**Kick-off: benchtop thermal cycler for two 96-well plates**

PCR laboratories that run all day want two plates going at once, each on its own programme, where the bench has room for only one instrument. We will build 3,000 a year. Works cost must stay under €1,600.

**Must take**
- 0.2 ml tubes and full-height 96-well plates with a half skirt or none: 8 × 12 tubes at 9 mm pitch, 6 mm across at the shoulder, then a 17° cone 11 mm long. Rims stand 10 mm above the shoulder.
- A C19 mains lead (100 to 240 V), Ethernet, USB and 9-pin serial. It must run without a computer.

**Targets**
- Each plate at any temperature from 4 to 99 °C in a room at 15 to 30 °C. Heating at 2.5 °C/s or more at the plate's seat. No condensate under the seals.
- 50 to 150 N on each plate, so that film seals hold.
- No more than 60 N from one gloved hand to open, close or clamp. The lid stays where it is left.
- 400 mm wide and 650 mm deep, including everything that moves but not the leads. Opens fully under a shelf 500 mm above the bench. Units stand 50 mm apart.
- 22 kg at most, and 1,000 W at most.
- Laboratory staff can lift the heating unit off without tools, with at most 150 N, and cannot then reach mains parts.
- A spilled plate (20 ml) stays where it can be wiped up. Cleaning is with 70% ethanol or isopropanol.
- IEC 61010-1; outer surfaces under 60 °C.

**About us**
We make laboratory instruments and have our own sheet-metal and machine shop. The tooling budget covers only moulds and dies that open in one straight pull. Final assembly is by hand.

The designer's answer:

## What two plates ask for

- **Heat.** Holding 4 °C in a warm room needs active cooling. Each aluminium block comes to 182 g and the silicone in its slits to 4.8 g, so together they store 182 × 0.9 + 4.8 × 1.3 = 170 J/°C, and 2.5 °C/s takes 425 W.
- **Clamping.** Tube rims vary in height, so the 50 to 150 N has to come through springs.
- **Hands.** The worst act is raising the lid against whatever holds it open.
- **Lifting off.** Only 24 V may cross the joint between base and heating unit.

## Two plates inside 400 × 650

| Choice | Taken | Weighed against | Why it loses |
|---|---|---|---|
| Plates | side by side, 90 mm apart | one behind the other, turned across | two 88 mm platens, 2 mm apart, instead of one 130 mm length add 48 mm; the swept depth grows from 625 to 673 mm |
| Lid | one over both | one each | hub, latch and arm need 46 mm beside a platen; two more sets make 330 into 422 mm |
| Heating | Peltier modules | heaters and fans | cannot cool below room temperature |
| Block | aluminium | copper | the same 67 cm³ stores 233 J/°C and, with the silicone, needs 598 W |
| Clamp | crank handle | screw in the lid | 4.7 mm of stroke is three turns at 1.5 mm pitch |
| Base frame | folded steel | die-cast frame | one more large die, against the cost aim |

Air cannot leave at the sides, where the next unit stands. It enters under the front, passes two 92 mm fans, runs along the fins and leaves at the rear through a duct.

## Heat in, heat out

Four 84 W Peltier modules sit under each block. Their 336 W all turns into heat, so only 89 W more has to be pumped from the sink to reach 425 W. Each module has a central M4 screw set to 1.5 kN on conical washers: 6,000 N / (4 × 34 × 53 mm²) = 0.83 MPa.

Both blocks share one extruded sink, 214 × 150 mm with 28 fins. That saves a second sink and its fixings, but heat from one programme reaches the other's modules.

Full load is 2 × 336 + 2 × 45 (lid heaters) + 2 × 9 (fans) + 8 (display) = 788 W. A bought 24 V, 1,000 W supply covers it.

## Pressing plates with one palm

Heated platens above the plates keep the seals warm. Each hangs from a steel carriage on four shoulder screws, with a spring round each. Pressing the handle through 68° runs a rim inside each hub under a latch hook, while cranks of 7.5 mm throw push the carriage down 7.5 × (1 − cos 68°) = 4.7 mm.

The springs give 1.67 N/mm, are fitted 8 mm short and, after about 0.5 mm of play, give 2.3 mm more on a standard plate: 4 × 1.67 × 10.3 = 69 N a plate. A rim 1 mm taller adds only 7 N. The cranks finish at dead centre, where the springs cannot turn them back, and ball plungers click in.

At first contact the cranks need 107 × 7.5 × sin 46° = 580 N mm, or 5 N at a palm 114 mm out. With friction I estimate 14 N.

## A lid that stays, a handle that waits

Two friction hinges give 2 × 2,500 = 5,000 N mm, against an estimated 2,700 N mm from the lid's weight. A gas strut balances the lid only near one angle. The price is force: 5,000 / 172 mm = 29 N at the grip, plus about 15 N of weight, makes 44 N.

Pulling the lid shut by its handle would fold the handle early. A sprung catch in the left hub blocks it until its heel lands on the latch.

## Lifting off the hot half

Four 48 mm pilot pins enter posts on the base before the fins reach the duct, at 41.5 mm. They are at full diameter 20 mm above the seat, and the connector mates only in the last 10 mm. One lever moves a slide 22 mm, which locks all four posts together; four thumb screws could leave one corner loose. Below, a steel deck with 10 mm slots and a bulkhead close off the mains bay.

## Spills stop at the blocks

A dish round the blocks is sealed to them with silicone and to the housing with foam. It holds about 27 ml below the seals' top edge. The 2 mm slits that lighten a block would swallow up to 20 ml where a cloth does not reach, so ribs on its seal, 1.5 mm deep and glued in with silicone, fill their mouths flush with the block. The slits' ends are shut by the seal's wall, glued to the block's sides all round. Air shut in below gains about 0.27 bar from 20 to 99 °C, which the glue has to hold. The dish is PPS, because PC-ABS would soften beside a block at 99 °C. Latches and hinges stand in closed pockets on O-rings.

## Pieces and how they are made

| Pieces | Material | Process | What it asks of the shape |
|---|---|---|---|
| Side panels, bottom cover, front frame, rear panel, housing, bezel, ring, duct | PC-ABS V0 | injection moulding | 3 mm walls on the large panels, draft, one pull |
| Drip pan | PPS-GF40 | injection moulding | the same |
| Chassis, deck, module plate | galvanised steel | turret punching; chassis and deck bent | threads in drawn collars |
| Bulkhead, bracket, carriage, lock slide | galvanised steel | laser, bending where needed | flat outlines |
| Lever | stainless 304 | laser | flat outline |
| Well blocks, platens | aluminium 6061 | milling, anodising | access from two faces |
| Heat sink, hinge mounts | aluminium 6063 | extrusion, sawing | one section |
| Lid cover, handle, hubs | aluminium A380 | die casting | draft; side holes drilled afterwards |
| Latches, catch | stainless 304 | investment casting | radii |
| Cranks, posts, studs, pins, knob | stainless 303 | turning | round bodies |
| Skirt, block seals | silicone | rubber moulding | thin, even walls |
| Under plate, handle cap | aluminium 5052, 6061 | laser | flat outlines |
| Hinge leaves, wings | aluminium 6063 | sawn flat bar | plain sections |
| Gaskets | foam | steel-rule die | flat outlines |
| Platen and catch springs | stainless 304 | coiling | clear of solid |
| Boards | FR4 | etching, reflow | flat outlines |

One latch and one crank design each serve both sides, which saves tooling and stock.

Bought: supply, fans, Peltier modules, 8.4 in touch display with computer, hinges, ball plungers, lid heaters, connectors, sensors, cut-outs, bushes, feet and screws.

## Building it

1. Fit supply, boards and mains parts to the chassis, then the bottom, sides and front.
2. Add the deck with fans, posts and dock socket, then bulkhead, duct and rear panel.
3. Fit pins, lever and slide under the module plate.
4. Glue the seals' ribs into the blocks' slits, and their walls to the blocks' sides. Stack gasket, foils, Peltier modules and blocks on the sink, clamp them, and screw the stack to the plate.
5. Fit housing and latches, then the assembled lid on its hinges.
6. Plug in the lid's lead, then screw the pan down last. It comes off again without loosening the blocks.
7. Set the module on the base, lock it and test the earth.

## Check against the brief

| Target | Verdict |
|---|---|
| Two plates, stated tubes | met: 8 × 12 wells at 9 mm pitch; shoulders seat 1.3 mm above them, so 9.7 mm of cone stands in 10 mm of depth; low-profile and full-skirted plates do not fit |
| Connections, no computer needed | met: C20 inlet, 100 to 240 V supply, RJ45, USB-A and 9-pin sockets; the display has its own computer |
| 4 to 99 °C, 2.5 °C/s heating | to be tested with different programmes on the shared sink, and with filled plates, whose heat the 425 W leaves out; cooling has no help from the 336 W and will be slower |
| No condensate | to be tested |
| 50 to 150 N a plate | met by calculation, 69 N |
| 60 N by hand | to be tested: 44 N estimated for the lid, but most of it is hinge friction, which varies |
| Lid stays put | to be tested; 5,000 against 2,700 N mm |
| 400 × 650 mm | met: 330 wide; 625 deep with the lever in mid-swing |
| Shelf at 500 mm | met: 438 mm at the top of the lid's swing |
| Units 50 mm apart | met for the air, with no side vents; whether hands fit the gap to lift the heating unit is to be tested |
| 22 kg | met, 18.75 kg |
| 1,000 W | to be tested; about 850 W expected |
| Lift-off, 150 N, no tools | no tools: met; force to be tested, 105 N estimated |
| Mains out of reach | to be tested with the standard finger |
| 20 ml spill | met by calculation: the dish holds 27 ml, and the seals' ribs and walls close the slits. A block's open wells can take 96 × 0.138 = 13 ml of it, which needs a narrow swab. Whether the glued ribs and walls stay tight through heating and cooling is to be tested |
| Cleaning agents | to be tested |
| IEC 61010-1, under 60 °C | to be tested; the metal lid above hot platens is the doubtful spot, and its heat balance has to be worked out before release. With the lid open, platens at 110 °C and blocks at up to 100 °C can be touched; they need a hot-surface mark, which isn't in the model yet |
| One-pull tools | met in the shapes drawn, but the silicone skirt has to be flexed out of its mould; toolmaker to confirm |
| €1,600 | not costed: parts, machine hours, assembly and tooling must first be added up for 3,000 a year; folded steel, one lid, one sink and shared parts serve it |

design.py (build123d, millimetres) builds the pieces and their assembly, and ends with product, the parts list, where each made piece names the folder of its shop programs. Its other words: bodies: what moves as one, the first standing still; joins: how the copies of a body hold; joints: a tree, each at 0 in the pose drawn; after: joints that move first; holds_by: the pair that keeps a setting, or hand, or load; lifts_off: kept on by its weight, or free to be pulled out; loose: taken away before the rest moves; stops: copies that meet at the end of a range; loops: pins that close a linkage; followers: pushed along until they touch; springs: their two ends; cables: drawn only; order: each copy with the way it comes from, and how far; show: about six seconds of the product at work; along: threaded on before the wire is fixed; bends: pressed aside as the other moves; yearly: how many are made in a year; spec: the ratings, loads, sizes and flows of such a product. Part 1 of 3:

FILE: design.py
"""Benchtop thermal cycler: a base with touch screen, and a module with two 96-well blocks under one heated lid."""
from functools import cache
from math import cos, radians, sin, tan

from build123d import *


# Housing: domed sides and top, a bowed belly and chin, a slanted face
HALF, REAR, SEAM, WALL, GAP = 165, 548, 183, 3, 0.4
SIDE_R, SIDE_Y, SIDE_Z = 8000, 230, 80
TOP, TOP_R, TOP_Y = 254, 3400, 450
BELLY, BELLY_R, CHIN_R = 9, 3000, 1400
FACE_TILT, CHIN_TILT = 38, 27
FACE = Plane(Pos(0, 62.5, 179) * Rot(FACE_TILT, 0, 0))
CHIN = Plane(Pos(0, -5, 90) * Rot(CHIN_TILT, 0, 0))
BACK = Plane((0, REAR, 0), x_dir=(1, 0, 0), z_dir=(0, -1, 0))  # x across, y up, z into the base
SEAM_Y, SEAM_LEAN, EAR_Z, CHIN_Z = 207, 33, 203, 93
PAN_FRONT, PAN_REAR = 104, 123  # half widths of the bottom cover
SCOOP_Y, SCOOP_L, SCOOP_R = 382, 76, 16
FEET = [(x, y) for x in (-88, 88) for y in (125, 495)]
FOOT_D, FOOT_H = 22, 17

# Front, on the face
RING_X, RING_Y, RING_BOW, RING_R, RING_W, LEDGE = 158, 92, 1600, 24, 6, 2
SCREEN, DISPLAY, GLASS, BRACKET = (171, 128), (196, 146), -4, -19
BEZEL_BACK, BEZEL_T = -0.8, 2.5
LAMP, USB, USB_EARS = (-126, 47), (-126, -31), 28
FRAME_BOSSES = [(x, y) for x in (-130, 130) for y in (-66, 66)]
BEZEL_BOSSES = [(x, y) for x in (-112, 112) for y in (-60, 60)]
DISPLAY_SCREWS = [(x, y) for x in (-85, 85) for y in (-60, 60)]
BRACKET_SCREWS = [(12, 42), (43, 47)]  # up the face, and behind the bracket

# Rear panel
PANEL_X, PANEL_Z, NOTCH_X, NOTCH_Z = 147, 22, 122, (178, 202)
VENT_PITCH, VENT_W = 10, 7
SWITCH, INLET, INLET_EARS, FUSES = (112, 73), (112, 43), 42, [(70, 73), (70, 42)]
ROCK, ROCKER_Z, TRUNNION = 12, 2, (2, 10.5)  # the rocker's swing each way, and its pivot
SWITCH_POLES, BLADE, RIDGE_Z, RIDGE_SLOPE = [(0, -5), (0, 5)], (14, 5, 3, 0.8), 16, 12  # contact blades, and their ridge behind the pivot
TOGGLE_D, TOGGLE_L, TOGGLE_SPRING = 2.8, 3, (2.6, 0.3, 9)  # the rocker's plungers, and their springs' outside, wire and fitted length
SERIAL, NETWORK, USB_PAIR, DONGLE = (-69, 69), (-98, 66.5), (-122.5, 68.5), (28.5, 65.5)
DONGLE_WELL, LOW_VENTS = (28.5, 57.5), [(-69.5, 39), (-103.5, 39)]
WELL_SCREWS, REAR_SCREWS, WELL_DEPTH = [(-139, 166), (139, 166)], [(-45, 29), (45, 29)], 12

# Inside the base
SHEET, LEAD = 1.2, 2  # sheet and bend radius; flat between a plate and its bends
FLOOR_Z, CHASSIS_X, CHASSIS_Y, CHASSIS_TOP, DECK_Z = 20, 143, (85, 522), 163, 136
LOW_SCREWS, DECK_SCREWS, FRAME_SCREWS = [(110, 75), (490, 95)], [(205, 153), (490, 153)], [(275, 153), (440, 153)]  # y, z
DECK_TOP, DECK_FRONT, DECK_EARTH = DECK_Z + SHEET, 180, (95, 455)
BULKHEAD_Y, BULKHEAD, BULKHEAD_SCREWS = 166, (318, 97), [(-100, 188), (100, 188)]
SUPPLY_AT, SUPPLY = (70, 277.5), (127, 295, 41)
SUPPLY_THREADS = [(x, y) for x in (-45, 45) for y in (-100, 100)]
SUPPLY_SCREWS = [(SUPPLY_AT[0] + x, SUPPLY_AT[1] + y) for x, y in SUPPLY_THREADS]
EARTH, EARTH_LEVELS = (110, 475), (FLOOR_Z + SHEET, FLOOR_Z + SHEET + 4.5)  # the inlet's earth has the first nut to itself
BOARD_T, AMPLIFIER, AMPLIFIERS, AMPLIFIER_Z = 1.6, (120, 100), [(-70, 245), (-70, 365)], 28
AMPLIFIER_HOLES = [(x, y) for x in (-55, 55) for y in (-45, 45)]
AMPLIFIER_PLUGS = {"supply": (50, 0), "block": (-50, 0), "link": (0, -43)}
CONTROLLER_AT, CONTROLLER_Z = (-47, 494), 56
CONTROLLER = [(-90, -49), (90, -49), (90, 37), (58, 37), (58, 49), (-90, 49)]
CONTROLLER_HOLES = [(-85, -44), (85, -44), (85, 14), (-64, 20), (3, 42), (5, -44)]
CONTROLLER_PLUGS = {"link 1": (-70, -42), "link 2": (-52, -42), "lamp": (-37, -42), "module": (-16, -42), "fan 1": (15, -42), "fan 2": (26, -42), "heaters": (46, -42),
                    "supply": (71, -41), "display": (84, -22), "data": (-62, 2), "serial": (-7, 35)}
SOCKETS = [(place[0] - CONTROLLER_AT[0], y) for place, y in ((NETWORK, 41), (USB_PAIR, 40), (DONGLE, 29))]
FANS, FAN, FAN_H, FAN_PITCH = [(-48, 325), (48, 325)], 92, 25, 82.5
FAN_SCREWS = [(x + i * FAN_PITCH / 2, y + j * FAN_PITCH / 2) for x, y in FANS for i in (-1, 1) for j in (-1, 1)]
GRILLE = [(x + 12.5 * i, y + 28.5 * j) for x, y in FANS for i in range(-3, 4) for j in (-1, 0, 1) if abs(i * j) < 3]
POST_X, POST_D, NECK_D, PILOT_D, PILOT_L, PILOT_TIP = 128, 18, 13, 8, 48, (3, 28)
POSTS = [(x, y) for x in (-POST_X, POST_X) for y in (245, 470)]
DOCK_Y, DOCK_EARS, DOCK_H = 235, 104, 30
DUCT_X, DUCT_Y, DUCT_TOP, DUCT_WALL, VANE_PITCH = 113, (265, 515, 544.5), 186, 2.5, 28.5  # front, step and mouth
DUCT_SCREWS = [(x, y) for x in (-120, 120) for y in (290, 430)]

# Module
MID, DECK, RECESS_X, RECESS_Y = 355, 209, 142, (210, 509)  # middle of the blocks; floor of the recess
PLATE_Z, PLATE_T, OPENING = 197, 2, (196, 152)
PLATE_TOP = PLATE_Z + PLATE_T
SEAT_Z, RING_SEAT = PLATE_TOP + WALL, (8.4, 1.15)  # floor of the pockets for latches and hinges, and its seats for O-rings 5 x 1.5
HOUSING_BOSSES = [(-153.5, 230), (153.5, 230), (-138, 529), (138, 529)]
LEVER_L, LEVER_SET, LEVER_T, LEVER_R, KNOB_D = 132, 52, 3, 24, 30
PIVOT_Y, LEVER_Z = 461, PLATE_Z - 1.5 - LEVER_T
LEVER = Pos(0, PIVOT_Y, LEVER_Z) * Rot(0, 0, 90 - LEVER_SET)
LEVER_STOPS = [(s * p.X, p.Y) for p in [(LEVER * Pos(70, -KNOB_D / 2 - 3.5)).position] for s in (-1, 1)]
YOKE_R, CLICK_R, CLICK_D, SLIDE_T, STUD_Y, STUD_H = 14, 19.5, 3.5, 2.5, 19.5, 10
BALL_R, BALL_SPRING, PLUNGER_L = 2.5, (4.8, 0.8, 10), 14  # ball plungers of lever and cranks; their spring's outside, wire and fitted length
BALL_SEAT = (BALL_R**2 - (BALL_SPRING[0] / 2 - BALL_SPRING[1]) ** 2) ** 0.5
YOKE, SLIDE_Z, SLIDE_TRAVEL = (LEVER * Pos(0, -YOKE_R)).position, LEVER_Z - 0.5 - SLIDE_T, 2 * YOKE_R * sin(radians(LEVER_SET))
SLIDE_STUDS = [(x, y + STUD_Y) for x, y in POSTS]
BLOCKS, PITCH, ROWS = (-45, 45), 9, (8, 12)
WELL_D, WELL_H, WELL_CONE = 5.6, 10, 17  # takes 0.2 ml tubes, and full-height PCR plates with a half skirt or none
TUBE_D, TUBE_RIM, TUBE_L, TUBE_CONE, TUBE_WALL, PCR_PLATE = 6, 7, 21, 11, 0.25, (84, 124.3)  # half-skirted plate of 0.2 ml tubes
BLOCK, BLOCK_H, SLIT, SLIT_H, SCORE_H = (72, 108), 12.5, 2, 9, 1.5
FLANGE, FLANGE_T, FOIL, PELTIER, PELTIER_H = (80, 120), 3, 0.2, (34, 53), 3.6
CLAMP, CLAMP_THREAD, DISC_H = (2 * PITCH, 3 * PITCH), 7, 1.2  # a screw through each Peltier module, set to 1.5 kN on two spring washers
CLAMPS = [(i * CLAMP[0], j * CLAMP[1]) for i in (-1, 1) for j in (-1, 1)]
SINK_Z, SINK, SINK_T, FIN, FIN_H, RAIL = 192.5, (214, 150), 8, 2, 40, 9
FINS = (6, 13.5, 21, 33, 39, 45, 51, 57, 69, 75, 81, 87, 99, 105.5)  # to each side, with lanes for the screws
BLOCK_Z = SINK_Z + PELTIER_H + 2 * FOIL
SENSOR_D, SENSOR_L, SENSOR_H, CUTOUT, LID_PLUG = 1.5, 12, 1.7, (27, 71), (-27, 71)
SENSORS = [(-PITCH, -CLAMP[1]), (PITCH, CLAMP[1]), (0, 0)]  # a thermistor over each string of Peltier modules, and the limit sensor between them
RAIL_SCREWS = [(s * (SINK[0] - RAIL) / 2, y) for s in (-1, 1) for y in (-60, 60)]
PAN_SCREWS = [(x, y) for x in (-93, 0, 93) for y in (-70, 0, 70)]
CHAMBER, CHAMBER_WALL, LEAD_X = (FLANGE[0] + 0.6, FLANGE[1] + 6), 1.6, 30
PAN, DISH, PAN_TOP, PAN_T, RIM_T = (216, 174), (198, 156), 206, 2.4, 2
SEAL, SEAL_TOP, SEAL_FOOT, GASKET_T, RIM_GASKET_T = 2, 208, 3, 3, 2
LEDGE_Z, PAN_OPENING = DECK - RIM_T - 0.7 * RIM_GASKET_T, (206, 164)
BUFFERS, BUFFER_H = [(-98, 495), (98, 495)], 14  # stop the open lid
GUIDE_RIBS = (86.2, 128.4)  # round the SBS outline of a plate or tube tray
LATCH_X, LATCH, LATCH_T, LATCH_SCREWS, HOOK_L, HOOK_Z = 117, (22, 90), 4, [(11, -37), (11, 37)], 30, 223

# Lid: y from the middle of the blocks, z as it lies shut
HINGE_Y, HINGE_Z, KNUCKLE, MOUNT_X, LID_OPEN, LID_SWING = 111, 233, 12, (38, 63), 48, 90
SLEEVE_D, SLEEVE_L, SHAFT_D, COLLAR_T = 12, 20, 6, 3  # torque hinges
PACK_D, PACK_H, PACK_LUGS = 10.4, 2.5, (3, 11.4)  # a pack of four disc springs to each side of their shaft's collar
LID_X, LID_Y, LID_Z, LID_TOP, LID_LEAN, LID_R = 115, (-94, 122), 213, 272, 11, 5
UNDER_T, CAST, DRAFT, PAD = 3, 2.5, 1.3, 6
COVER_Z = LID_Z + UNDER_T
RIB_SCREWS, FRONT_RIB = [(x, y) for x in (-107, 107) for y in (-73, 48, 107)], (0, -81)
LID_SCREWS = [*RIB_SCREWS, FRONT_RIB]
LEAF, LEAF_AT, LEAF_SCREWS = (15, 32, 25), (73, 102), (-10, 10)
MOUNT_SCREWS, LID_LEAD_X = (-6, 6), 24
SKIRT, SKIRT_T, SKIRT_H, LIP, LIP_FLARE = (182, 140), 2.5, 22.5, 1.5, 22
PLATEN, PLATEN_T, PLATEN_Z, DIMPLE_D, DIMPLE_H = (88, 130), 5, 217.5, 5, 1
SPRINGS, SPRING_L, SPRING_FREE, SPRING_D, SPRING_WIRE = [(x, y) for x in (-27, 27) for y in (-45, 45)], 18, 26, 7, 0.8
CARRIAGE_X, CARRIAGE_Y, CARRIAGE_T = 97, 58, 2
CARRIAGE_Z = PLATEN_Z + PLATEN_T + SPRING_L + CARRIAGE_T
GUIDES, GUIDE_Z, GUIDE_L, GUIDE_IN = [(0, -40), (0, 40)], 233, 32, 12
AXIS_Z, HANDLE_UP, HUB_R, RIM_R, RIM_W, RIM_TIP, HUB_X, HUB_T = 238, 68, 28, 23, 9.5, 10, 131, 4
CRANK_X, JOURNAL_D, CRANK_D, THROW, BUSH_X, BUSH_D = 98, 22, 24, 7.5, 115, 25
JOURNAL_L, CRANK_L = BUSH_X + 1.7 - CRANK_X, HUB_X - CRANK_X
DETENT_X, DETENT_Z, DETENT_DEPTH, DETENT_R, DETENT_L = 102, 250, 0.8, 3, 8
ARM_X, ARM_Z, ARM_T, CAP_T, ARM_Y, WINDOW_Y = (117.5, 133), 24, 6, 4, (-127, 8), -87
GROOVE_Y, GROOVE_L, GROOVE_W, GROOVE_H = -109, 244, 16, 3.5
CAP_SCREWS = [(-64, -94), (64, -94), (-125.5, -47), (125.5, -47)]
HUB_SCREWS, HUB_STOCK = [(126.5, -16), (126.5, 1)], 0.8
REST_Y, REST_Z = -65, AXIS_Z + ARM_Z - 3
CATCH_AT, BOW_AT, HEEL, CATCH_LIFT = (-28, -4.5), (-1, -3), (10, -21), 20  # y and z from the crank's axis, inside the left hub
BOW_R, BOW_SLOT, HEEL_SLOPE = 18, (33, CRANK_D + 2), 20
DOG_R, DOG, DOG_PLAY = 27, (6, 3), 4  # its outer radius, its section, and its degrees behind the rim's tip
CATCH_X = (-115, -117.3, -120.8, -125.5)  # boss, both faces of the plate, end of the dog
COIL_R, COIL_WIRE, COIL_TURNS, COIL_PITCH, COIL_LEG, COIL_STUB = 5.6, 0.6, 2.5, 0.7, 10, 3
COIL = Plane((CATCH_X[0] - 0.2, *CATCH_AT), x_dir=(0, -1, 0), z_dir=(-1, 0, 0)).location * Rot(0, 0, 31)
COIL_ENDS = [(COIL * Pos(s * COIL_R, COIL_LEG)).position for s in (1, -1)]  # in the lid's wall and in the catch
WING, WING_END, WING_SCREWS = (20, 12), 86, (40, 74)
WING_Z = LID_TOP - WING[1] / 2
WING_Y = (ARM_Z + ARM_T + CAP_T - (WING_Z - AXIS_Z) * cos(radians(HANDLE_UP))) / sin(radians(HANDLE_UP))
STROKE = THROW * (1 - cos(radians(HANDLE_UP)))

UP, DOWN, AFT, FORE, LEFTWARD = (0, 0, 1), (0, 0, -1), (0, 1, 0), (0, -1, 0), (-1, 0, 0)
SIDES = (-1, 1)


def at(point, way=UP):
    return Plane(point, z_dir=way).location


def slope(degrees):
    return tan(radians(degrees))


def grown(size, by):
    return [v + 2 * by for v in size]


def both_sides(*spots):
    return [(s * x, y) for s in SIDES for x, y in spots]


def clearance(d):
    return {3: 3.4, 4: 4.5, 5: 5.5}[d]


def pitch_of(d):
    return {3: 0.5, 4: 0.7, 5: 0.8}[d]


def collar_height(d):
    return 1.1 if d == 3 else 1.3


# ---------------------------------------------------------------- features

def pad(size, r, z0, z1, taper=0, spots=((0, 0),), mode=Mode.ADD, on=Plane.XY):
    """Rectangles with round corners, drawn at z0, that run to z1 and narrow by the taper."""
    with BuildSketch(on.offset(z0)) as s:
        with Locations(*spots):
            RectangleRounded(*size, r) if r else Rectangle(*size)
    extrude(s.sketch, abs(z1 - z0), dir=on.z_dir * (z1 - z0), taper=taper, mode=mode)


def rod(d, z0, z1, taper=0, spots=((0, 0),), mode=Mode.ADD, on=Plane.XY):
    """The same with circles."""
    with BuildSketch(on.offset(z0)) as s:
        with Locations(*spots):
            Circle(d / 2)
    extrude(s.sketch, abs(z1 - z0), dir=on.z_dir * (z1 - z0), taper=taper, mode=mode)


def window(size, r, z0, z1, taper=0, spots=((0, 0),), on=Plane.XY):
    pad(size, r, z0, z1, taper, spots, Mode.SUBTRACT, on)


def holes(d, z0, z1, spots=((0, 0),), on=Plane.XY, taper=0):
    rod(d, z0, z1, taper, spots, Mode.SUBTRACT, on)


def tapped(d, z0, z1, spots=((0, 0),), on=Plane.XY):
    """Blind threads, drilled three pitches deeper."""
    holes(d, z0, z1, spots, on)
    holes(d - pitch_of(d), z0, z1 + (3 if z1 > z0 else -3) * pitch_of(d), spots, on)


def countersunk(d, z0, z1, spots, on=Plane.XY):
    """Holes for ISO 10642 screws, whose heads lie at z0."""
    holes(clearance(d), z0, z1, spots, on)
    holes(2.24 * d, z0, z0 + (0.6 if z1 > z0 else -0.6) * d, spots, on, 45)


def bosses(d, bore, z0, z1, spots, on=Plane.XY):
    """Cored screw bosses, from their tips at z0 to their roots."""
    rod(d, z0, z1, -1, spots, on=on)
    holes(bore, z0, z1, spots, on, 0.6)


def collars(d, z0, z1, spots, on=Plane.XY):
    """Tapped collars, drawn through sheet that lies between z0 and z1."""
    end = z1 + collar_height(d) * (1 if z1 > z0 else -1)
    rod(d + abs(z1 - z0), z0, end, 0, spots, on=on)
    holes(d, z0, end, spots, on)


def flange(y0, y1, out, high, t, turn=0):
    """A wall of sheet, bent up at x = out from y0 to y1, and turned about z."""
    root = out - 2 * t - LEAD
    with BuildSketch(Plane.XZ.offset(-y0)) as s:
        Polygon((root, 0), (out, 0), (out, high), (out - t, high), (out - t, t), (root, t), align=None)
        fillet(s.vertices().sort_by_distance((out, 0))[0], 2 * t)
        fillet(s.vertices().sort_by_distance((out - t, t))[0], t)
    add(Rot(0, 0, turn) * extrude(s.sketch, y1 - y0, dir=AFT, mode=Mode.PRIVATE))


def flat_to(out, t=SHEET):
    """Where a plate ends, whose flange stands at out."""
    return out - 2 * t - LEAD


# ---------------------------------------------------------------- housing of the base

@cache
def hull(inset=0, lean=0):
    """The outside of the instrument, or a skin so far inside it; lean drafts the back above the seam."""
    with BuildPart() as p:
        with Locations((0, REAR / 2, TOP / 2)):
            Box(400, 700, 300)
        for s in SIDES:
            with Locations((s * (HALF - SIDE_R), SIDE_Y, SIDE_Z)):
                Sphere(SIDE_R - inset, rotation=(0, 0, 90), mode=Mode.INTERSECT)
        with Locations((0, TOP_Y, TOP - TOP_R)):
            Sphere(TOP_R - inset, rotation=(90, 0, 0), mode=Mode.INTERSECT)
        with Locations((0, REAR / 2, BELLY + BELLY_R)):
            Cylinder(BELLY_R - inset, 900, rotation=(90, 0, 0), mode=Mode.INTERSECT)
        with Locations(CHIN * Pos(0, CHIN_R)):
            Cylinder(CHIN_R - inset, 2000, mode=Mode.INTERSECT)
        split(bisect_by=FACE.offset(-1.4 * inset), keep=Keep.BOTTOM)
        split(bisect_by=Plane((0, REAR - inset, SEAM), z_dir=(0, 1, slope(lean))), keep=Keep.BOTTOM)
        fillet([p.edges().sort_by_distance((s * HALF, 20, 60))[0] for s in SIDES], 32 - inset)
        fillet(p.edges().sort_by_distance((HALF, 300, 0))[0], 22 - inset)
        fillet([p.edges().sort_by_distance((s * HALF, 300, TOP))[0] for s in SIDES], 22 - inset)
        fillet(p.faces().filter_by(GeomType.PLANE).sort_by(Axis.Y)[-1].edges(), 8 - inset)
        if not inset:
            fillet(p.faces().filter_by(GeomType.PLANE).sort_by(Axis.Y)[0].edges(), WALL)
    return p.part


def seam_at(z):
    """The slanted seam in front of the module."""
    return SEAM_Y - (z - SEAM) * slope(SEAM_LEAN), z


JAW, CHEEK = (27, CHIN_Z), (131, EAR_Z)  # corners of the seam behind the front frame


def zone(points, inset=GAP / 2, start=-250, end=250, taper=0):
    """A panel's outline seen from the side, less half the seam's gap, drawn across the instrument."""
    with BuildPart() as p:
        with BuildSketch(Plane.YZ.offset(start)) as s:
            Polygon(*points, align=None)
            if JAW in points:
                fillet([s.vertices().sort_by_distance(corner)[0] for corner in (JAW, CHEEK)], 20)
            offset(amount=-inset, kind=Kind.INTERSECTION)
        extrude(amount=abs(end - start), dir=(end - start, 0, 0), taper=taper)
    return p.part


def frame_zone():
    return zone([(-150, CHIN_Z), JAW, CHEEK, seam_at(EAR_Z), seam_at(380), (-150, 380)])


def module_zone():
    return zone([seam_at(SEAM), (650, SEAM), (650, 330), seam_at(330)])


def bottom_zone(grow=0):
    """What the bottom cover takes of belly, chin and back."""
    edge = lambda y: PAN_FRONT + (PAN_REAR - PAN_FRONT) * y / REAR + grow + 1
    with BuildPart() as p:
        with BuildSketch(Plane.XY.offset(-40)):
            Polygon((-edge(-90), -90), (edge(-90), -90), (edge(650), 650), (-edge(650), 650), align=None)
        extrude(amount=40 + (TOP if grow else CHIN_Z - GAP / 2), taper=0.8)
        if not grow:
            add(zone([(300, PANEL_Z), (700, PANEL_Z), (700, TOP), (290, TOP)], -GAP), mode=Mode.SUBTRACT)
    return p.part


def side_zone():
    """What the right side panel takes; its edges are drafted toward the middle."""
    outline = [(-90, -40), (650, -40), (650, SEAM), seam_at(SEAM), seam_at(EAR_Z), CHEEK, JAW, (-90, CHIN_Z)]
    with BuildPart() as p:
        add(zone(outline, -0.5, HALF + 65, 90, 0.6))
        add(bottom_zone(GAP), mode=Mode.SUBTRACT)
        window((2 * PANEL_X + GAP, 300 + GAP), 16, 10, -200, spots=[(0, PANEL_Z + 150)], on=BACK)
    return p.part


def side_form(inset):
    """The hull with the finger scoop under the module's edge."""
    with BuildPart() as p:
        add(hull(inset))
        with Locations((HALF + 5, SCOOP_Y, SEAM + 2)):
            Cylinder(SCOOP_R + inset, SCOOP_L, rotation=(90, 0, 0), mode=Mode.SUBTRACT)
            with Locations((0, -SCOOP_L / 2), (0, SCOOP_L / 2)):
                Sphere(SCOOP_R + inset, rotation=(90, 0, 0), mode=Mode.SUBTRACT)
    return p.part


FRONT_SCREWS = [tuple((FACE * Pos(0, v, BRACKET - w)).position)[1:] for v, w in BRACKET_SCREWS]
SIDE_SCREWS = LOW_SCREWS + DECK_SCREWS + FRONT_SCREWS


@cache
def make_right_side():
    with BuildPart() as p:
        bosses(8.4, 3.5, CHASSIS_X, HALF, SIDE_SCREWS, Plane.YZ)
        pad((360, 1.6), 0, CHASSIS_X + 0.2, HALF, -0.6, [(340, CHASSIS_TOP - 2)], on=Plane.YZ)  # rib that shuts the channel beside the chassis
        add(hull(WALL / 2), mode=Mode.INTERSECT)
        add((side_form(0) & side_zone()) - side_form(WALL))
    return p.part


def make_left_side():
    return mirror(make_right_side(), Plane.YZ)


def bottom_form(inset):
    """The hull with a cup for each foot."""
    with BuildPart() as p:
        add(hull(inset))
        holes(FOOT_D + 2 + 2 * inset, 0, FOOT_H + inset, FEET, taper=2)
    return p.part


def make_bottom_cover():
    with BuildPart() as p:
        add((bottom_form(0) & bottom_zone()) - bottom_form(WALL))
        holes(clearance(4), 0, FLOOR_Z, FEET)
        window((5, 42), 2, 0, FLOOR_Z, spots=[((k - 6.5) * VENT_PITCH, y) for k in range(14) for y in (80, 128)])  # air inlet
    return p.part


def barrel(inset):
    """The trim ring's outline, with bowed top and bottom."""
    with BuildSketch() as s:
        Rectangle(2 * (RING_X - inset), 3 * RING_Y)
        for side in SIDES:
            with Locations((0, side * (RING_Y - RING_BOW))):
                Circle(RING_BOW - inset, mode=Mode.INTERSECT)
        fillet(s.vertices(), RING_R - inset)
    return s.sketch


def make_front_frame():
    with BuildPart() as p:
        add(FACE.location.inverse() * ((hull(0) & frame_zone()) - hull(WALL)))
        extrude(barrel(-0.2), -LEDGE, mode=Mode.SUBTRACT)
        window(grown(DISPLAY, 2), 3, 0, -2 * WALL)
        window((16, 106), 3, 0, -2 * WALL, spots=[(LAMP[0], 1)])
        holes(10, 0, -2 * WALL, BEZEL_BOSSES)
        bosses(7, 2.9, BRACKET, -WALL, FRAME_BOSSES)
    return p.part


def make_trim_ring():
    with BuildPart() as p:
        extrude(Pos(0, 0, -LEDGE) * (barrel(0) - barrel(RING_W)), 3)
        fillet(p.faces().sort_by(Axis.Z)[-1].edges(), 1.7)
        extrude(Pos(0, 0, -LEDGE) * (barrel(RING_W) - barrel(RING_W + 4)), LEDGE + BEZEL_BACK)  # lip under the bezel
    return p.part


USB_SCREWS = [(USB[0], USB[1] + s * USB_EARS / 2) for s in SIDES]


def make_bezel():
    with BuildPart() as p:  # without its grain
        extrude(Pos(0, 0, BEZEL_BACK) * barrel(RING_W + 0.2), BEZEL_T)
        chamfer(p.faces().sort_by(Axis.Z)[-1].edges(), 1.2)
        pad(grown(SCREEN, 3.5), 4, GLASS + 1, BEZEL_BACK, -20)
        window(SCREEN, 1, GLASS + 1, BEZEL_BACK + BEZEL_T, -33)
        window((8, 8), 1, BEZEL_BACK, 2, spots=[LAMP])
        window((8.4, 16.4), 1, BEZEL_BACK, 2, spots=[USB])
        bosses(7, 2.9, BRACKET, BEZEL_BACK, BEZEL_BOSSES)
        bosses(6, 2.4, BEZEL_BACK - 8, BEZEL_BACK, USB_SCREWS)
    return p.part


def make_screen_gasket():
    with BuildPart() as p:
        pad(grown(SCREEN, 4), 3, 0, 1.5)
        window(grown(SCREEN, 0.5), 1, 0, 1.5)
    return p.part


def vents():
    """Lower and upper ends of the slots in each column of the rear panel."""
    columns = {13: [(134, 152)], 12: [(134, 171)], 11: [(134, 151), (154, 171)], 7: [(94, 111), (114, 151), (154, 171)], 6: [(94, 131), (134, 171)]}
    return [(k * VENT_PITCH, *ends) for k in range(-13, 14) for ends in columns[13 if abs(k) == 13 else (12 if abs(k) > 7 else 6) + (k % 2) * (-1 if abs(k) > 7 else 1)]]


def make_rear_panel():
    with BuildPart() as p:
        pad((2 * PANEL_X, 300), 16, 0, WALL, spots=[(0, PANEL_Z + 150)])
        window((400, 300), 0, 0, WALL, spots=[(0, SEAM - GAP / 2 + 150)])
        window((2 * NOTCH_X, 40), 2, 0, WALL, spots=[(0, NOTCH_Z[0] + 20)])
        rod(15.6, WALL, WELL_DEPTH, 2, WELL_SCREWS)
        holes(11.6, 0, WELL_DEPTH - 2.5, WELL_SCREWS, taper=2)
        holes(clearance(4), 0, WELL_DEPTH, WELL_SCREWS + REAR_SCREWS)
        pad((27, 41), 5, WALL, WELL_DEPTH, 2, [DONGLE_WELL])
        window((23, 37), 3, 0, WELL_DEPTH - 2, 2, [DONGLE_WELL])
        with BuildSketch():
            for x, low, high in vents() + [(x + s * 5.5, z - 8, z + 8) for x, z in LOW_VENTS for s in SIDES]:
                with Locations((x, (low + high) / 2)):
                    SlotOverall(high - low, VENT_W, rotation=90)
            for spot, size in ((SWITCH, (33, 27)), (INLET, (37, 29)), (NETWORK, (17, 19)), (USB_PAIR, (17.5, 23)), (DONGLE, (8.5, 16.5)), (SERIAL, (22, 13))):
                with Locations(spot):
                    RectangleRounded(*size, 1)
            for spot, size in ((INLET, (INLET_EARS + 9, 9)), (SERIAL, (33, 8))):
                with Locations(spot):
                    SlotOverall(*size)
            with Locations(*FUSES):
                Circle(11.5)
        extrude(amount=WELL_DEPTH, mode=Mode.SUBTRACT)
    return p.part


# ---------------------------------------------------------------- inside the base

REAR_WALL = Plane((0, REAR - WALL, -FLOOR_Z), x_dir=(1, 0, 0), z_dir=FORE)
STANDOFFS = [(x + u, y + v) for x, y in AMPLIFIERS for u, v in AMPLIFIER_HOLES]
TALL_STANDOFFS = [(CONTROLLER_AT[0] + u, CONTROLLER_AT[1] + v) for u, v in CONTROLLER_HOLES]
INLET_SCREWS = [(INLET[0] + s * INLET_EARS / 2, INLET[1]) for s in SIDES]
DOCK_SCREWS = [(s * DOCK_EARS / 2, DOCK_Y) for s in SIDES]
JACK_THREADS = [(-12.5, 0), (12.5, 0)]  # D-sub 9
JACK_SCREWS = [(SERIAL[0] + x, SERIAL[1]) for x, y in JACK_THREADS]
FUSE_D, FUSE_FLATS = 12, 11


def make_chassis():
    half, (front, back) = flat_to(CHASSIS_X), CHASSIS_Y
    with BuildPart() as p:
        pad((2 * half, flat_to(REAR - WALL) - front), 0, 0, SHEET, spots=[(0, (flat_to(REAR - WALL) + front) / 2)])
        flange(front, back, CHASSIS_X, CHASSIS_TOP - FLOOR_Z, SHEET)
        flange(-back, -front, CHASSIS_X, CHASSIS_TOP - FLOOR_Z, SHEET, 180)
        flange(-half, half, REAR - WALL, DECK_Z - 2 - FLOOR_Z, SHEET, 90)
        holes(clearance(4), -CHASSIS_X, CHASSIS_X, [(y, z - FLOOR_Z) for y, z in SIDE_SCREWS], Plane.YZ)
        for s in SIDES:
            collars(4, s * (CHASSIS_X - SHEET), s * CHASSIS_X, [(y, z - FLOOR_Z) for y, z in FRAME_SCREWS], Plane.YZ)
        holes(clearance(4), 0, SHEET, SUPPLY_SCREWS)
        holes(4.2, 0, SHEET, STANDOFFS + TALL_STANDOFFS)
        holes(4, 0, SHEET, [EARTH])
        collars(4, 0, SHEET, FEET)
        window((30, 22), 0, 0, SHEET, spots=[(34 * (k - 1.5), y) for k in range(4) for y in (104, 130)])  # air inlet
        for spot, size in ((SWITCH, (30, 22)), (INLET, (31, 23)), (NETWORK, (17, 19)), (USB_PAIR, (17, 23)), (SERIAL, (19, 11)), (DONGLE_WELL, (29, 43)), *((v, (20, 16)) for v in LOW_VENTS)):
            window(size, 0, 0, SHEET, spots=[spot], on=REAR_WALL)
        holes(3.2, 0, SHEET, JACK_SCREWS, REAR_WALL)
        with BuildSketch(REAR_WALL):  # flats keep the fuse holders from turning
            with Locations(*FUSES):
                Circle(FUSE_D / 2 + 0.1)
                Rectangle(FUSE_FLATS + 0.2, 2 * FUSE_D, mode=Mode.INTERSECT)
        extrude(amount=SHEET, mode=Mode.SUBTRACT)
        holes(3.5, 0, SHEET, [((k - 8.25 + row % 2 / 2) * 8, 97 + 7 * row) for k in range(17) for row in range(5)], REAR_WALL)
        collars(4, 0, SHEET, REAR_SCREWS, REAR_WALL)
        collars(3, 0, SHEET, INLET_SCREWS, REAR_WALL)
    return p.part


EAR_WALL = Plane((0, REAR - WELL_DEPTH, -DECK_Z), x_dir=(1, 0, 0), z_dir=FORE)


def make_deck():
    out, front, back, ear = CHASSIS_X - SHEET, DECK_FRONT, flat_to(REAR - WELL_DEPTH), WELL_SCREWS[1][0]
    with BuildPart() as p:
        pad((2 * flat_to(out), back - front), 0, 0, SHEET, spots=[(0, (back + front) / 2)])
        pad((2 * ear + 16, 8), 0, 0, SHEET, spots=[(0, back - 4)])
        pad((2 * ear - 26, 16), 0, 0, SHEET, spots=[(0, REAR - WALL - 9)])  # keeps the hot air from the inlet
        flange(front, 505, out, CHASSIS_TOP - DECK_Z, SHEET)
        flange(-505, -front, out, CHASSIS_TOP - DECK_Z, SHEET, 180)
        for s in SIDES:
            flange(s * ear - 8, s * ear + 8, REAR - WELL_DEPTH, 38, SHEET, 90)
        holes(clearance(4), -out, out, [(y, z - DECK_Z) for y, z in DECK_SCREWS + FRAME_SCREWS], Plane.YZ)
        window((10, 26), 0, 0, SHEET, spots=GRILLE)
        holes(clearance(5), 0, SHEET, POSTS)
        holes(4, 0, SHEET, [DECK_EARTH])
        window((80, 16), 0, 0, SHEET, spots=[(0, DOCK_Y)])
        collars(4, 0, SHEET, FAN_SCREWS)
        collars(4, SHEET, 0, DUCT_SCREWS + BULKHEAD_SCREWS)
        collars(3, SHEET, 0, DOCK_SCREWS)
        collars(4, 0, SHEET, WELL_SCREWS, EAR_WALL)
    return p.part


def make_bulkhead():
    """Stands on the deck's front edge, and shuts the mains bay while the module is off."""
    (wide, high), half, shoulder = BULKHEAD, 136, CHASSIS_TOP + 1.5 - DECK_TOP
    with BuildPart() as p:
        with BuildSketch():
            with Locations((0, high)):
                Rectangle(wide, high - shoulder, align=(Align.CENTER, Align.MAX))
                Rectangle(2 * half, high + flat_to(0), align=(Align.CENTER, Align.MAX))
            fillet(vertices().group_by(Axis.Y)[-1], 20)
        extrude(amount=SHEET)
        flange(-half, half, 0, 30, SHEET, -90)
        holes(clearance(4), 0, -SHEET, [(x, y - BULKHEAD_Y) for x, y in BULKHEAD_SCREWS], Plane.XZ)
    return p.part


def make_display_bracket():
    out = CHASSIS_X - SHEET
    with BuildPart() as p:
        pad((2 * flat_to(out), 150), 3, 0, SHEET)
        flange(2, 53, out, 56, SHEET)
        flange(-53, -2, out, 56, SHEET, 180)
        holes(clearance(4), -out, out, BRACKET_SCREWS, Plane.YZ)
        holes(4, 0, SHEET, FRAME_BOSSES + BEZEL_BOSSES)
        holes(clearance(3), 0, SHEET, DISPLAY_SCREWS)
        window((140, 90), 8, 0, SHEET)
        window((14, 100), 4, 0, SHEET, spots=[(-LAMP[0] - 3, 1)])
    return p.part


def duct_form(inset):
    """A tub, upside down, round the heat sink; behind an open step it runs on under the knob to the rear panel."""
    size, centre = grown((2 * DUCT_X, 400), -inset), [(0, DUCT_Y[0] + 200)]
    with BuildPart() as p:
        pad(size, 8 - inset, 0, DUCT_TOP - DECK_TOP - inset, 1, centre)
        split(bisect_by=Plane((0, DUCT_Y[1], DUCT_TOP - DECK_TOP), z_dir=(0, 1, slope(3))), keep=Keep.BOTTOM)
        pad(size, 8 - inset, 0, NOTCH_Z[0] - DECK_TOP - inset, 1, centre)
    return p.part


def make_duct():
    high, vane_y = DUCT_TOP - DECK_TOP, (MID + SINK[1] / 2 + 6, DUCT_Y[2] - 2.5)
    with BuildPart() as p:
        pad((1.4, vane_y[1] - vane_y[0]), 0, 0.5, high, -0.6, [((k - 3.5) * VANE_PITCH, sum(vane_y) / 2) for k in range(8)])
        add(duct_form(1), mode=Mode.INTERSECT)
        with BuildPart():
            add(duct_form(0))
            pad((2 * DUCT_X + 26, 16), 3, 0, DUCT_WALL, spots=[(0, y) for x, y in DUCT_SCREWS[:2]])
            add(duct_form(DUCT_WALL), mode=Mode.SUBTRACT)
        split(bisect_by=Plane((0, DUCT_Y[2], 0), z_dir=(0, 1, slope(1))), keep=Keep.BOTTOM)
        window(grown(SINK, 1.5), 2, high - DUCT_WALL, high, spots=[(0, MID)])
        window(grown(SINK, 1.5), 2, high - 2, high, -45, [(0, MID)])
        holes(clearance(4), 0, DUCT_WALL, DUCT_SCREWS)
    return p.part


POST_H, HEAD_H = PLATE_Z - DECK_TOP, PLATE_Z - SLIDE_Z - SLIDE_T - 0.1  # the slide runs 0.1 under the heads of posts and studs
POST_NECK, STUD_NECK, BORE_D, BORE_H, MOUTH_D = SLIDE_T + 0.6, SLIDE_T + 0.2, PILOT_D + 0.6, PILOT_L + 1, 15


def make_guide_post():
    """Its funnel takes a pilot pin of the module, and its neck the lock slide."""
    head, floor = POST_H - HEAD_H, POST_H - BORE_H
    with BuildPart() as p:
        rod(POST_D, head, POST_H)
        chamfer(p.faces().sort_by(Axis.Z)[0].edges(), 0.8)
        rod(NECK_D, head - POST_NECK, head)
        rod(POST_D, 0, head - POST_NECK)
        holes(MOUTH_D, POST_H, POST_H - 4, taper=45)
        holes(BORE_D, POST_H, floor)
        holes(BORE_D, floor, floor - 1, taper=70)
        holes(5, 0, floor)
    return p.part


def make_controller_board():
    with BuildPart() as p:
        with BuildSketch():
            Polygon(*CONTROLLER, align=None)
        extrude(amount=BOARD_T)
        holes(3.2, 0, BOARD_T, CONTROLLER_HOLES)
        for (x, y), d, half, rows in zip(SOCKETS, (3.2, 2.3, 1.3), (5.7, 6.6, 2.7), ([4.4], [-2.8, 2.8], [-3.5, 3.5])):  # the sockets' pegs
            holes(d, 0, BOARD_T, [(x + s * half, y + v) for s in SIDES for v in rows])
    return p.part


def make_amplifier_board():
    with BuildPart() as p:
        pad(AMPLIFIER, 0, 0, BOARD_T)
        holes(3.2, 0, BOARD_T, AMPLIFIER_HOLES)
    return p.part


# ---------------------------------------------------------------- module

def housing_form(inset):
    """The hull with the lid's recess, its closed pockets, and the hump between the hinges that hides the lid's cable."""
    size, centre = (2 * RECESS_X, RECESS_Y[1] - RECESS_Y[0]), (0, sum(RECESS_Y) / 2)
    with BuildPart() as recess:
        pad(grown(size, inset), 14 + inset, DECK - inset, TOP + 5, -2, [centre])
        fillet(recess.faces().sort_by(Axis.Z)[0].edges(), 2 + inset)
    with BuildPart() as p:
        add(hull(inset, 1.5) - recess.part)
        if not inset:
            fillet(p.faces().filter_by(GeomType.SPHERE).sort_by(Axis.Z)[-1].edges().filter_by(lambda e: e.distance_to(recess.part) < 0.01 and e.center().Z > DECK + 9), 2)
        add(hump(inset))
        window(grown(PAN, GAP + inset), 8 + GAP + inset, LEDGE_Z - inset, DECK, -1, [(0, MID)])
        for seat, x, y in ((LATCH, LATCH_X + LATCH[0] / 2, MID), ((MOUNT_X[1] - MOUNT_X[0], 2 * KNUCKLE), sum(MOUNT_X) / 2, MID + HINGE_Y)):
            window(grown(seat, 0.5 + inset), 1 + inset, SEAT_Z - inset, DECK, -1, both_sides((x, y)))
    return p.part


def hump(inset):
    with BuildPart() as p:
        pad(grown((2 * MOUNT_X[0] - 2, 2 * KNUCKLE), -inset), 0, DECK - WALL - 1, HINGE_Z + KNUCKLE - 0.5 - inset, 1, [(0, MID + HINGE_Y)])
        fillet(p.faces().sort_by(Axis.Z)[-1].edges().filter_by(Axis.X), KNUCKLE - 1 - inset)
    return p.part


def housing_notches():
    """The rear opening for air and lever, and the finger holds at the sides."""
    with BuildPart() as p:
        pad((2 * NOTCH_X, 20), 0, NOTCH_Z[1], SEAM - 1, -2, [(0, REAR)])
        pad((20, SCOOP_L + 10), 0, SEAM + 3, SEAM - 1, -20, [(s * HALF, SCOOP_Y) for s in SIDES])
    return p.part


def make_module_housing():
    with BuildPart() as p:
        bosses(9, 5, PLATE_TOP, TOP, HOUSING_BOSSES)
        holes(5, PLATE_Z, PLATE_TOP + 9, HOUSING_BOSSES)
        add(hull(WALL / 2, 1.5), mode=Mode.INTERSECT)
        add((housing_form(0) & module_zone()) - housing_form(WALL))
        rod(10, PLATE_TOP, DECK - WALL, -1, BUFFERS)
        holes(clearance(4), PLATE_TOP, DECK, BUFFERS, taper=0.6)
        pad((2, 4), 0, PLATE_TOP, LEDGE_Z - WALL, -1, [(x, MID - PAN[1] / 2 + 1) for x in (-63, 0, 63)])  # feet under the ledge
        window(PAN_OPENING, 4, LEDGE_Z - WALL, LEDGE_Z, spots=[(0, MID)])
        holes(clearance(4), PLATE_TOP, SEAT_Z, LATCH_HOLES + MOUNT_HOLES)
        holes(RING_SEAT[0], SEAT_Z - RING_SEAT[1], SEAT_Z, LATCH_HOLES + MOUNT_HOLES)
        window((14, 8), 3, HINGE_Z, TOP, -1, [(LID_LEAD_X, MID + HINGE_Y - 3)])
        add(housing_notches(), mode=Mode.SUBTRACT)
    return p.part


LATCH_HOLES = [(s * (LATCH_X + x), MID + y) for s in SIDES for x, y in LATCH_SCREWS]
MOUNT_HOLES = [(s * sum(MOUNT_X) / 2, MID + HINGE_Y + y) for s in SIDES for y in MOUNT_SCREWS]


def make_module_plate():
    with BuildPart() as p:
        pad((292, 322), 0, 0, PLATE_T, spots=[(0, 379)])
        pad((318, 24), 0, 0, PLATE_T, spots=[(0, 230)])
        window(OPENING, 0, 0, PLATE_T, spots=[(0, MID)])
        window((80, 16), 0, 0, PLATE_T, spots=[(0, DOCK_Y)])
        holes(clearance(4), 0, PLATE_T, HOUSING_BOSSES + MOUNT_HOLES + SLIDE_STUDS + [(x, MID + y) for x, y in RAIL_SCREWS])
        holes(4.2, 0, PLATE_T, POSTS)
        holes(6, 0, PLATE_T, [(-CLICK_R, PIVOT_Y)])
        collars(5, 0, PLATE_T, [(0, PIVOT_Y)])
        collars(4, 0, PLATE_T, LEVER_STOPS)
        collars(4, PLATE_T, 0, LATCH_HOLES + BUFFERS)
        collars(3, 0, PLATE_T, DOCK_SCREWS)
    return p.part


def make_pilot_pin():
    """Enters its post before the fins reach the duct, and is at full diameter before the dock mates."""
    tip, long = PILOT_TIP
    with BuildPart() as p:
        Cone(tip / 2, PILOT_D / 2, long, align=(Align.CENTER, Align.CENTER, Align.MIN))
        rod(PILOT_D, long, PILOT_L)
        tapped(4, PILOT_L, PILOT_L - 8)
    return p.part


def make_slide_stud():
    with BuildPart() as p:
        rod(POST_D, STUD_H - HEAD_H, STUD_H)
        rod(NECK_D, 0, STUD_H)
        rod(POST_D, 0, STUD_H - HEAD_H - STUD_NECK)
        holes(4, 0, STUD_H)
    return p.part


def make_lock_slide():
    """A fork round the heat sink. Its four keyholes go under the heads of the posts; the lever's pin runs in the slot of its tongue."""
    front, back, arm, bar = 207, 502, 30, 25
    with BuildPart() as p:
        pad((2 * POST_X + arm, back - front), 3, 0, SLIDE_T, spots=[(0, (front + back) / 2)])
        window((2 * POST_X - arm, 400), 3, 0, SLIDE_T, spots=[(0, back - bar - 200)])
        pad((20, 40), 2, 0, SLIDE_T, spots=[(16.2, YOKE.Y + 12)])
        window((2 * YOKE_R + 6, 4.4), 2, 0, SLIDE_T, spots=[(0, YOKE.Y)])
        with BuildSketch():
            for x, y in POSTS:
                SlotCenterPoint((x, y - 1), (x, y + STUD_Y + 0.5), NECK_D + 0.4)
        extrude(amount=SLIDE_T, mode=Mode.SUBTRACT)
        holes(POST_D + 2, 0, SLIDE_T, [(x, y - SLIDE_TRAVEL) for x, y in POSTS])
    return p.part


def make_lever():
    with BuildPart() as p:
        with BuildSketch():
            Circle(LEVER_R)
            SlotCenterPoint((LEVER_L / 2, 0), (LEVER_L, 0), KNOB_D)
            fillet(vertices().filter_by(lambda v: 0 < v.X < LEVER_R and abs(v.Y) > 1), 10)
            with PolarLocations(CLICK_R, 2, 90 - LEVER_SET, 4 * LEVER_SET):  # the ball clicks in at both ends
                Circle(CLICK_D / 2, mode=Mode.SUBTRACT)
        extrude(amount=LEVER_T)
        holes(6.2, 0, LEVER_T)
        holes(4, 0, LEVER_T, [(0, -YOKE_R)])
        countersunk(3, LEVER_T, 0, [(LEVER_L, 0)])
    return p.part


KNOB_H = 12

def make_knob():
    with BuildPart() as p:
        rod(KNOB_D, 0, KNOB_H)
        chamfer(p.faces().sort_by(Axis.Z)[0].edges(), 1)
        tapped(3, KNOB_H, KNOB_H - 8)
    return p.part


def sink_section(stock=0):
    """Base, fins and two rails; stock is what is milled off the seat between the rails."""
    half, rise = SINK[0] / 2, PLATE_Z - SINK_Z
    fins = sorted(s * x for s in SIDES for x in FINS)
    comb = [(x + dx, z) for x in fins for dx, z in ((-FIN / 2, -SINK_T), (-FIN / 2, -SINK_T - FIN_H), (FIN / 2, -SINK_T - FIN_H), (FIN / 2, -SINK_T))]
    return [(-half, -SINK_T), *comb, (half, -SINK_T), (half, rise), (half - RAIL, rise), (half - RAIL, stock), (RAIL - half, stock), (RAIL - half, rise), (-half, rise)]


CLAMP_SCREWS = [(x + u, v) for x in BLOCKS for u, v in CLAMPS]


def make_heat_sink():
    with BuildPart() as p:
        with BuildSketch(Plane.XZ):
            Polygon(*sink_section(), align=None)
        extrude(amount=SINK[1] / 2, both=True)
        holes(4, 0, -SINK_T, PAN_SCREWS)
        tapped(4, PLATE_Z - SINK_Z, PLATE_Z - SINK_Z - 7.2, RAIL_SCREWS)
        holes(clearance(4), 0, -SINK_T, CLAMP_SCREWS)
        holes(3, 0, -SINK_T, [CUTOUT, LID_PLUG])
    return p.part


def grid(columns, rows):
    return [((i - (columns - 1) / 2) * PITCH, (j - (rows - 1) / 2) * PITCH) for i in range(columns) for j in range(rows)]


WELLS = grid(*ROWS)
SLITS = [[(v, SCORE_H if abs(v) == CLAMP[k] else SLIT_H) for v, _ in grid(ROWS[k] - 1, 1)] for k in (0, 1)]  # place and depth along x and y; shallow over the screws


def make_well_block():
    with BuildPart() as p:
        pad(FLANGE, 0, 0, FLANGE_T)
        pad(BLOCK, 3, FLANGE_T, BLOCK_H)
        for x, deep in SLITS[0]:
            window((SLIT, FLANGE[1]), 0, BLOCK_H, BLOCK_H - deep, spots=[(x, 0)])
        for y, deep in SLITS[1]:
            window((FLANGE[0], SLIT), 0, BLOCK_H, BLOCK_H - deep, spots=[(0, y)])
        holes(WELL_D, BLOCK_H, BLOCK_H - WELL_H, WELLS, taper=WELL_CONE / 2)
        tapped(4, 0, CLAMP_THREAD, CLAMPS)
        with BuildSketch(Plane.XZ):  # grooves for the sensors
            with Locations(*((x, 0) for x, y in SENSORS)):
                SlotOverall(2 * SENSOR_H, SENSOR_D, rotation=90)
        extrude(amount=FLANGE[1] / 2, both=True, mode=Mode.SUBTRACT)
    return p.part


def make_block_seal():
    """A wall round the block, with ribs that fill the mouths of its slits."""
    top = BLOCK_H - FLANGE_T
    with BuildPart() as p:
        pad(FLANGE, 1, 0, SEAL_FOOT)
        pad(grown(BLOCK, SEAL), 5, SEAL_FOOT, SEAL_TOP - BLOCK_Z - FLANGE_T)
        window(BLOCK, 3, 0, BLOCK_H)
        pad((SLIT, BLOCK[1] + 2 * SEAL), 0, top - SCORE_H, top, spots=[(x, 0) for x, deep in SLITS[0]])
        pad((BLOCK[0] + 2 * SEAL, SLIT), 0, top - SCORE_H, top, spots=[(0, y) for y, deep in SLITS[1]])
    return p.part


PLACES = [(x, 0) for x in BLOCKS]


def make_pan_gasket():
    with BuildPart() as p:
        pad((177.6, 132), 2, 0, GASKET_T)
        window(grown(FLANGE, 0.3), 0.5, 0, GASKET_T, spots=PLACES)
        window((5, 5), 2, 0, GASKET_T)
    return p.part


def make_rim_gasket():
    with BuildPart() as p:
        pad(PAN, 8, 0, RIM_GASKET_T)
        window(PAN_OPENING, 4, 0, RIM_GASKET_T)
    return p.part


PAN_RIM, PAN_FLOOR, PAN_LIP = DECK - SINK_Z, PAN_TOP - SINK_Z, BLOCK_Z + FLANGE_T + 0.8 * SEAL_FOOT - SINK_Z


def make_drip_pan():
    """A dish for spills and condensate. Screwed down to its bosses, it squeezes the block seals by a fifth and both foam gaskets by about a third."""
    under, foot = PAN_FLOOR - PAN_T, GASKET_T * 2 / 3
    with BuildPart() as p:
        pad(PAN, 8, PAN_RIM - RIM_T, PAN_RIM)
        pad(grown(DISH, 2), 6, under, PAN_RIM - RIM_T, -20)
        window(DISH, 4, PAN_FLOOR, PAN_RIM, -33)
        with BuildPart():  # corner ribs
            pad(grown(GUIDE_RIBS, 1.8), 2, PAN_FLOOR, PAN_RIM, 8, PLACES)
            window(GUIDE_RIBS, 0, PAN_FLOOR, PAN_RIM, -8, PLACES)
            window((GUIDE_RIBS[0] - 18, PAN[1]), 0, PAN_FLOOR, PAN_RIM, -8, PLACES)
            window((PAN[0], GUIDE_RIBS[1] - 18), 0, PAN_FLOOR, PAN_RIM, -8)
        pad(grown(CHAMBER, CHAMBER_WALL), 2, foot, under, -0.6, PLACES)  # wall round the Peltier modules
        window(CHAMBER, 0, foot, under, 0.6, PLACES)
        pad((FLANGE[0] + 1, BLOCK[1] + 8), 2, PAN_LIP, under, -0.6, PLACES)  # bears on the seal
        window(grown(BLOCK, SEAL + 0.1), 5, PAN_LIP, PAN_FLOOR, -0.6, PLACES)
        bosses(7, 3, 0, under, [spot for spot in PAN_SCREWS if any(spot)])
        pad((7, 7), 0, foot, under, -0.6)  # the middle boss seals on the gasket round its tip
        bosses(4.8, 3, 0, under, [(0, 0)])
        window((1.6, 6), 0, foot + 1.6, foot, -2, [(x + u, s * CHAMBER[1] / 2) for x in BLOCKS for u in (-LEAD_X, LEAD_X) for s in SIDES])  # a lead fills each notch
    return p.part


def latch_casting():
    axis, top = AXIS_Z - SEAT_Z, HOOK_Z - SEAT_Z
    with BuildPart() as p:
        with BuildSketch(Plane.YZ):
            with Locations((0, axis)):
                Circle(RIM_R - 0.2)
            with Locations((0, top / 2)):
                Rectangle(HOOK_L, top, mode=Mode.INTERSECT)
        extrude(amount=12.5)
        pad((3.5, HOOK_L), 0, 0, top, spots=[(1.75, 0)])
        pad(LATCH, 1, 0, LATCH_T, spots=[(LATCH[0] / 2, 0)])
        fillet(p.edges().filter_by(Axis.Y).sort_by_distance((3.5, 0, LATCH_T))[0], 2)
        fillet(p.edges().filter_by(GeomType.CIRCLE).sort_by_distance((3.5, 0, axis - RIM_R))[0], 0.6)
    return p.part


def make_latch():
    with BuildPart() as p:
        add(latch_casting())
        holes(clearance(4), 0, LATCH_T, LATCH_SCREWS)
    return p.part


MOUNT_H = HINGE_Z - SEAT_Z


def make_hinge_mount():
    with BuildPart() as p:
        with BuildSketch(Plane.YZ):
            with Locations((0, MOUNT_H)):
                Circle(KNUCKLE)
                Rectangle(2 * KNUCKLE, MOUNT_H, align=(Align.CENTER, Align.MAX))
                Circle(6, mode=Mode.SUBTRACT)
        extrude(amount=(MOUNT_X[1] - MOUNT_X[0]) / 2, both=True)
        tapped(4, 0, 10, [(0, y) for y in MOUNT_SCREWS])
    return p.part


# ---------------------------------------------------------------- lid

def make_hinge_leaf():
    with BuildPart() as p:
        pad(LEAF[:2], 0, 0, LEAF[2])
        holes(6, -LEAF[0], LEAF[0], [(HINGE_Y - LEAF_AT[1], HINGE_Z - COVER_Z)], Plane.YZ)
        tapped(4, 0, 8, [(0, y) for y in LEAF_SCREWS])
    return p.part


LID_SIZE, LID_CENTRE, COVER_H = (2 * LID_X, LID_Y[1] - LID_Y[0]), (0, sum(LID_Y) / 2), LID_TOP - COVER_Z
NOTCH_HALF = MOUNT_X[1] + 1
LEAF_HOLES = [(s * LEAF_AT[0], LEAF_AT[1] + y) for s in SIDES for y in LEAF_SCREWS]


def make_under_plate():
    with BuildPart() as p:
        pad(LID_SIZE, LID_R, 0, UNDER_T, spots=[LID_CENTRE])
        window(grown(SKIRT, SKIRT_T), 6.5, 0, UNDER_T)
        window((2 * NOTCH_HALF, 80), 2, 0, UNDER_T, spots=[(0, LID_Y[1] + 3)])
        countersunk(3, 0, UNDER_T, LID_SCREWS)
        countersunk(4, 0, UNDER_T, LEAF_HOLES)
    return p.part


def cover_form(inset):
    high = COVER_H - inset
    lean, front = high * slope(DRAFT), high * slope(LID_LEAN)
    with BuildPart() as p:
        for z, less, back in ((0, 0, 0), (high, lean, front)):
            with BuildSketch(Plane.XY.offset(z)):
                with Locations((0, LID_CENTRE[1] + (back - less) / 2)):
                    RectangleRounded(LID_SIZE[0] - 2 * (inset + less), LID_SIZE[1] - 2 * inset - less - back, LID_R - inset)
        loft(ruled=True)
        fillet(p.faces().sort_by(Axis.Z)[-1].edges(), 3 - 0.8 * inset)
    return p.part


def cover_notch():
    """Room for the hinge."""
    with BuildPart() as p:
        pad((2 * NOTCH_HALF, 12), 0, HINGE_Z + KNUCKLE + 2 - COVER_Z, 0, -2, [(0, LID_Y[1])])
    return p.part


SEATS = [(both_sides((DETENT_X, 0)), DETENT_Z - COVER_Z, 6, PLUNGER_L + 1), (GUIDES, GUIDE_Z + GUIDE_L - GUIDE_IN - COVER_Z, 8, GUIDE_IN)]  # places, height, diameter, depth
SIDE_HOLES = [((0, AXIS_Z - COVER_Z), BUSH_D, 7.5), ((REST_Y, REST_Z - COVER_Z), 6, 9), *(((y, WING_Z - 1.5 - COVER_Z), clearance(3), 5) for y in WING_SCREWS)]  # place, diameter, depth
CATCH_HOLES = [((y, AXIS_Z + z - COVER_Z), d, 9) for (y, z), d in ((CATCH_AT, 6), (tuple(COIL_ENDS[0])[1:], 1.2))]  # on the left only
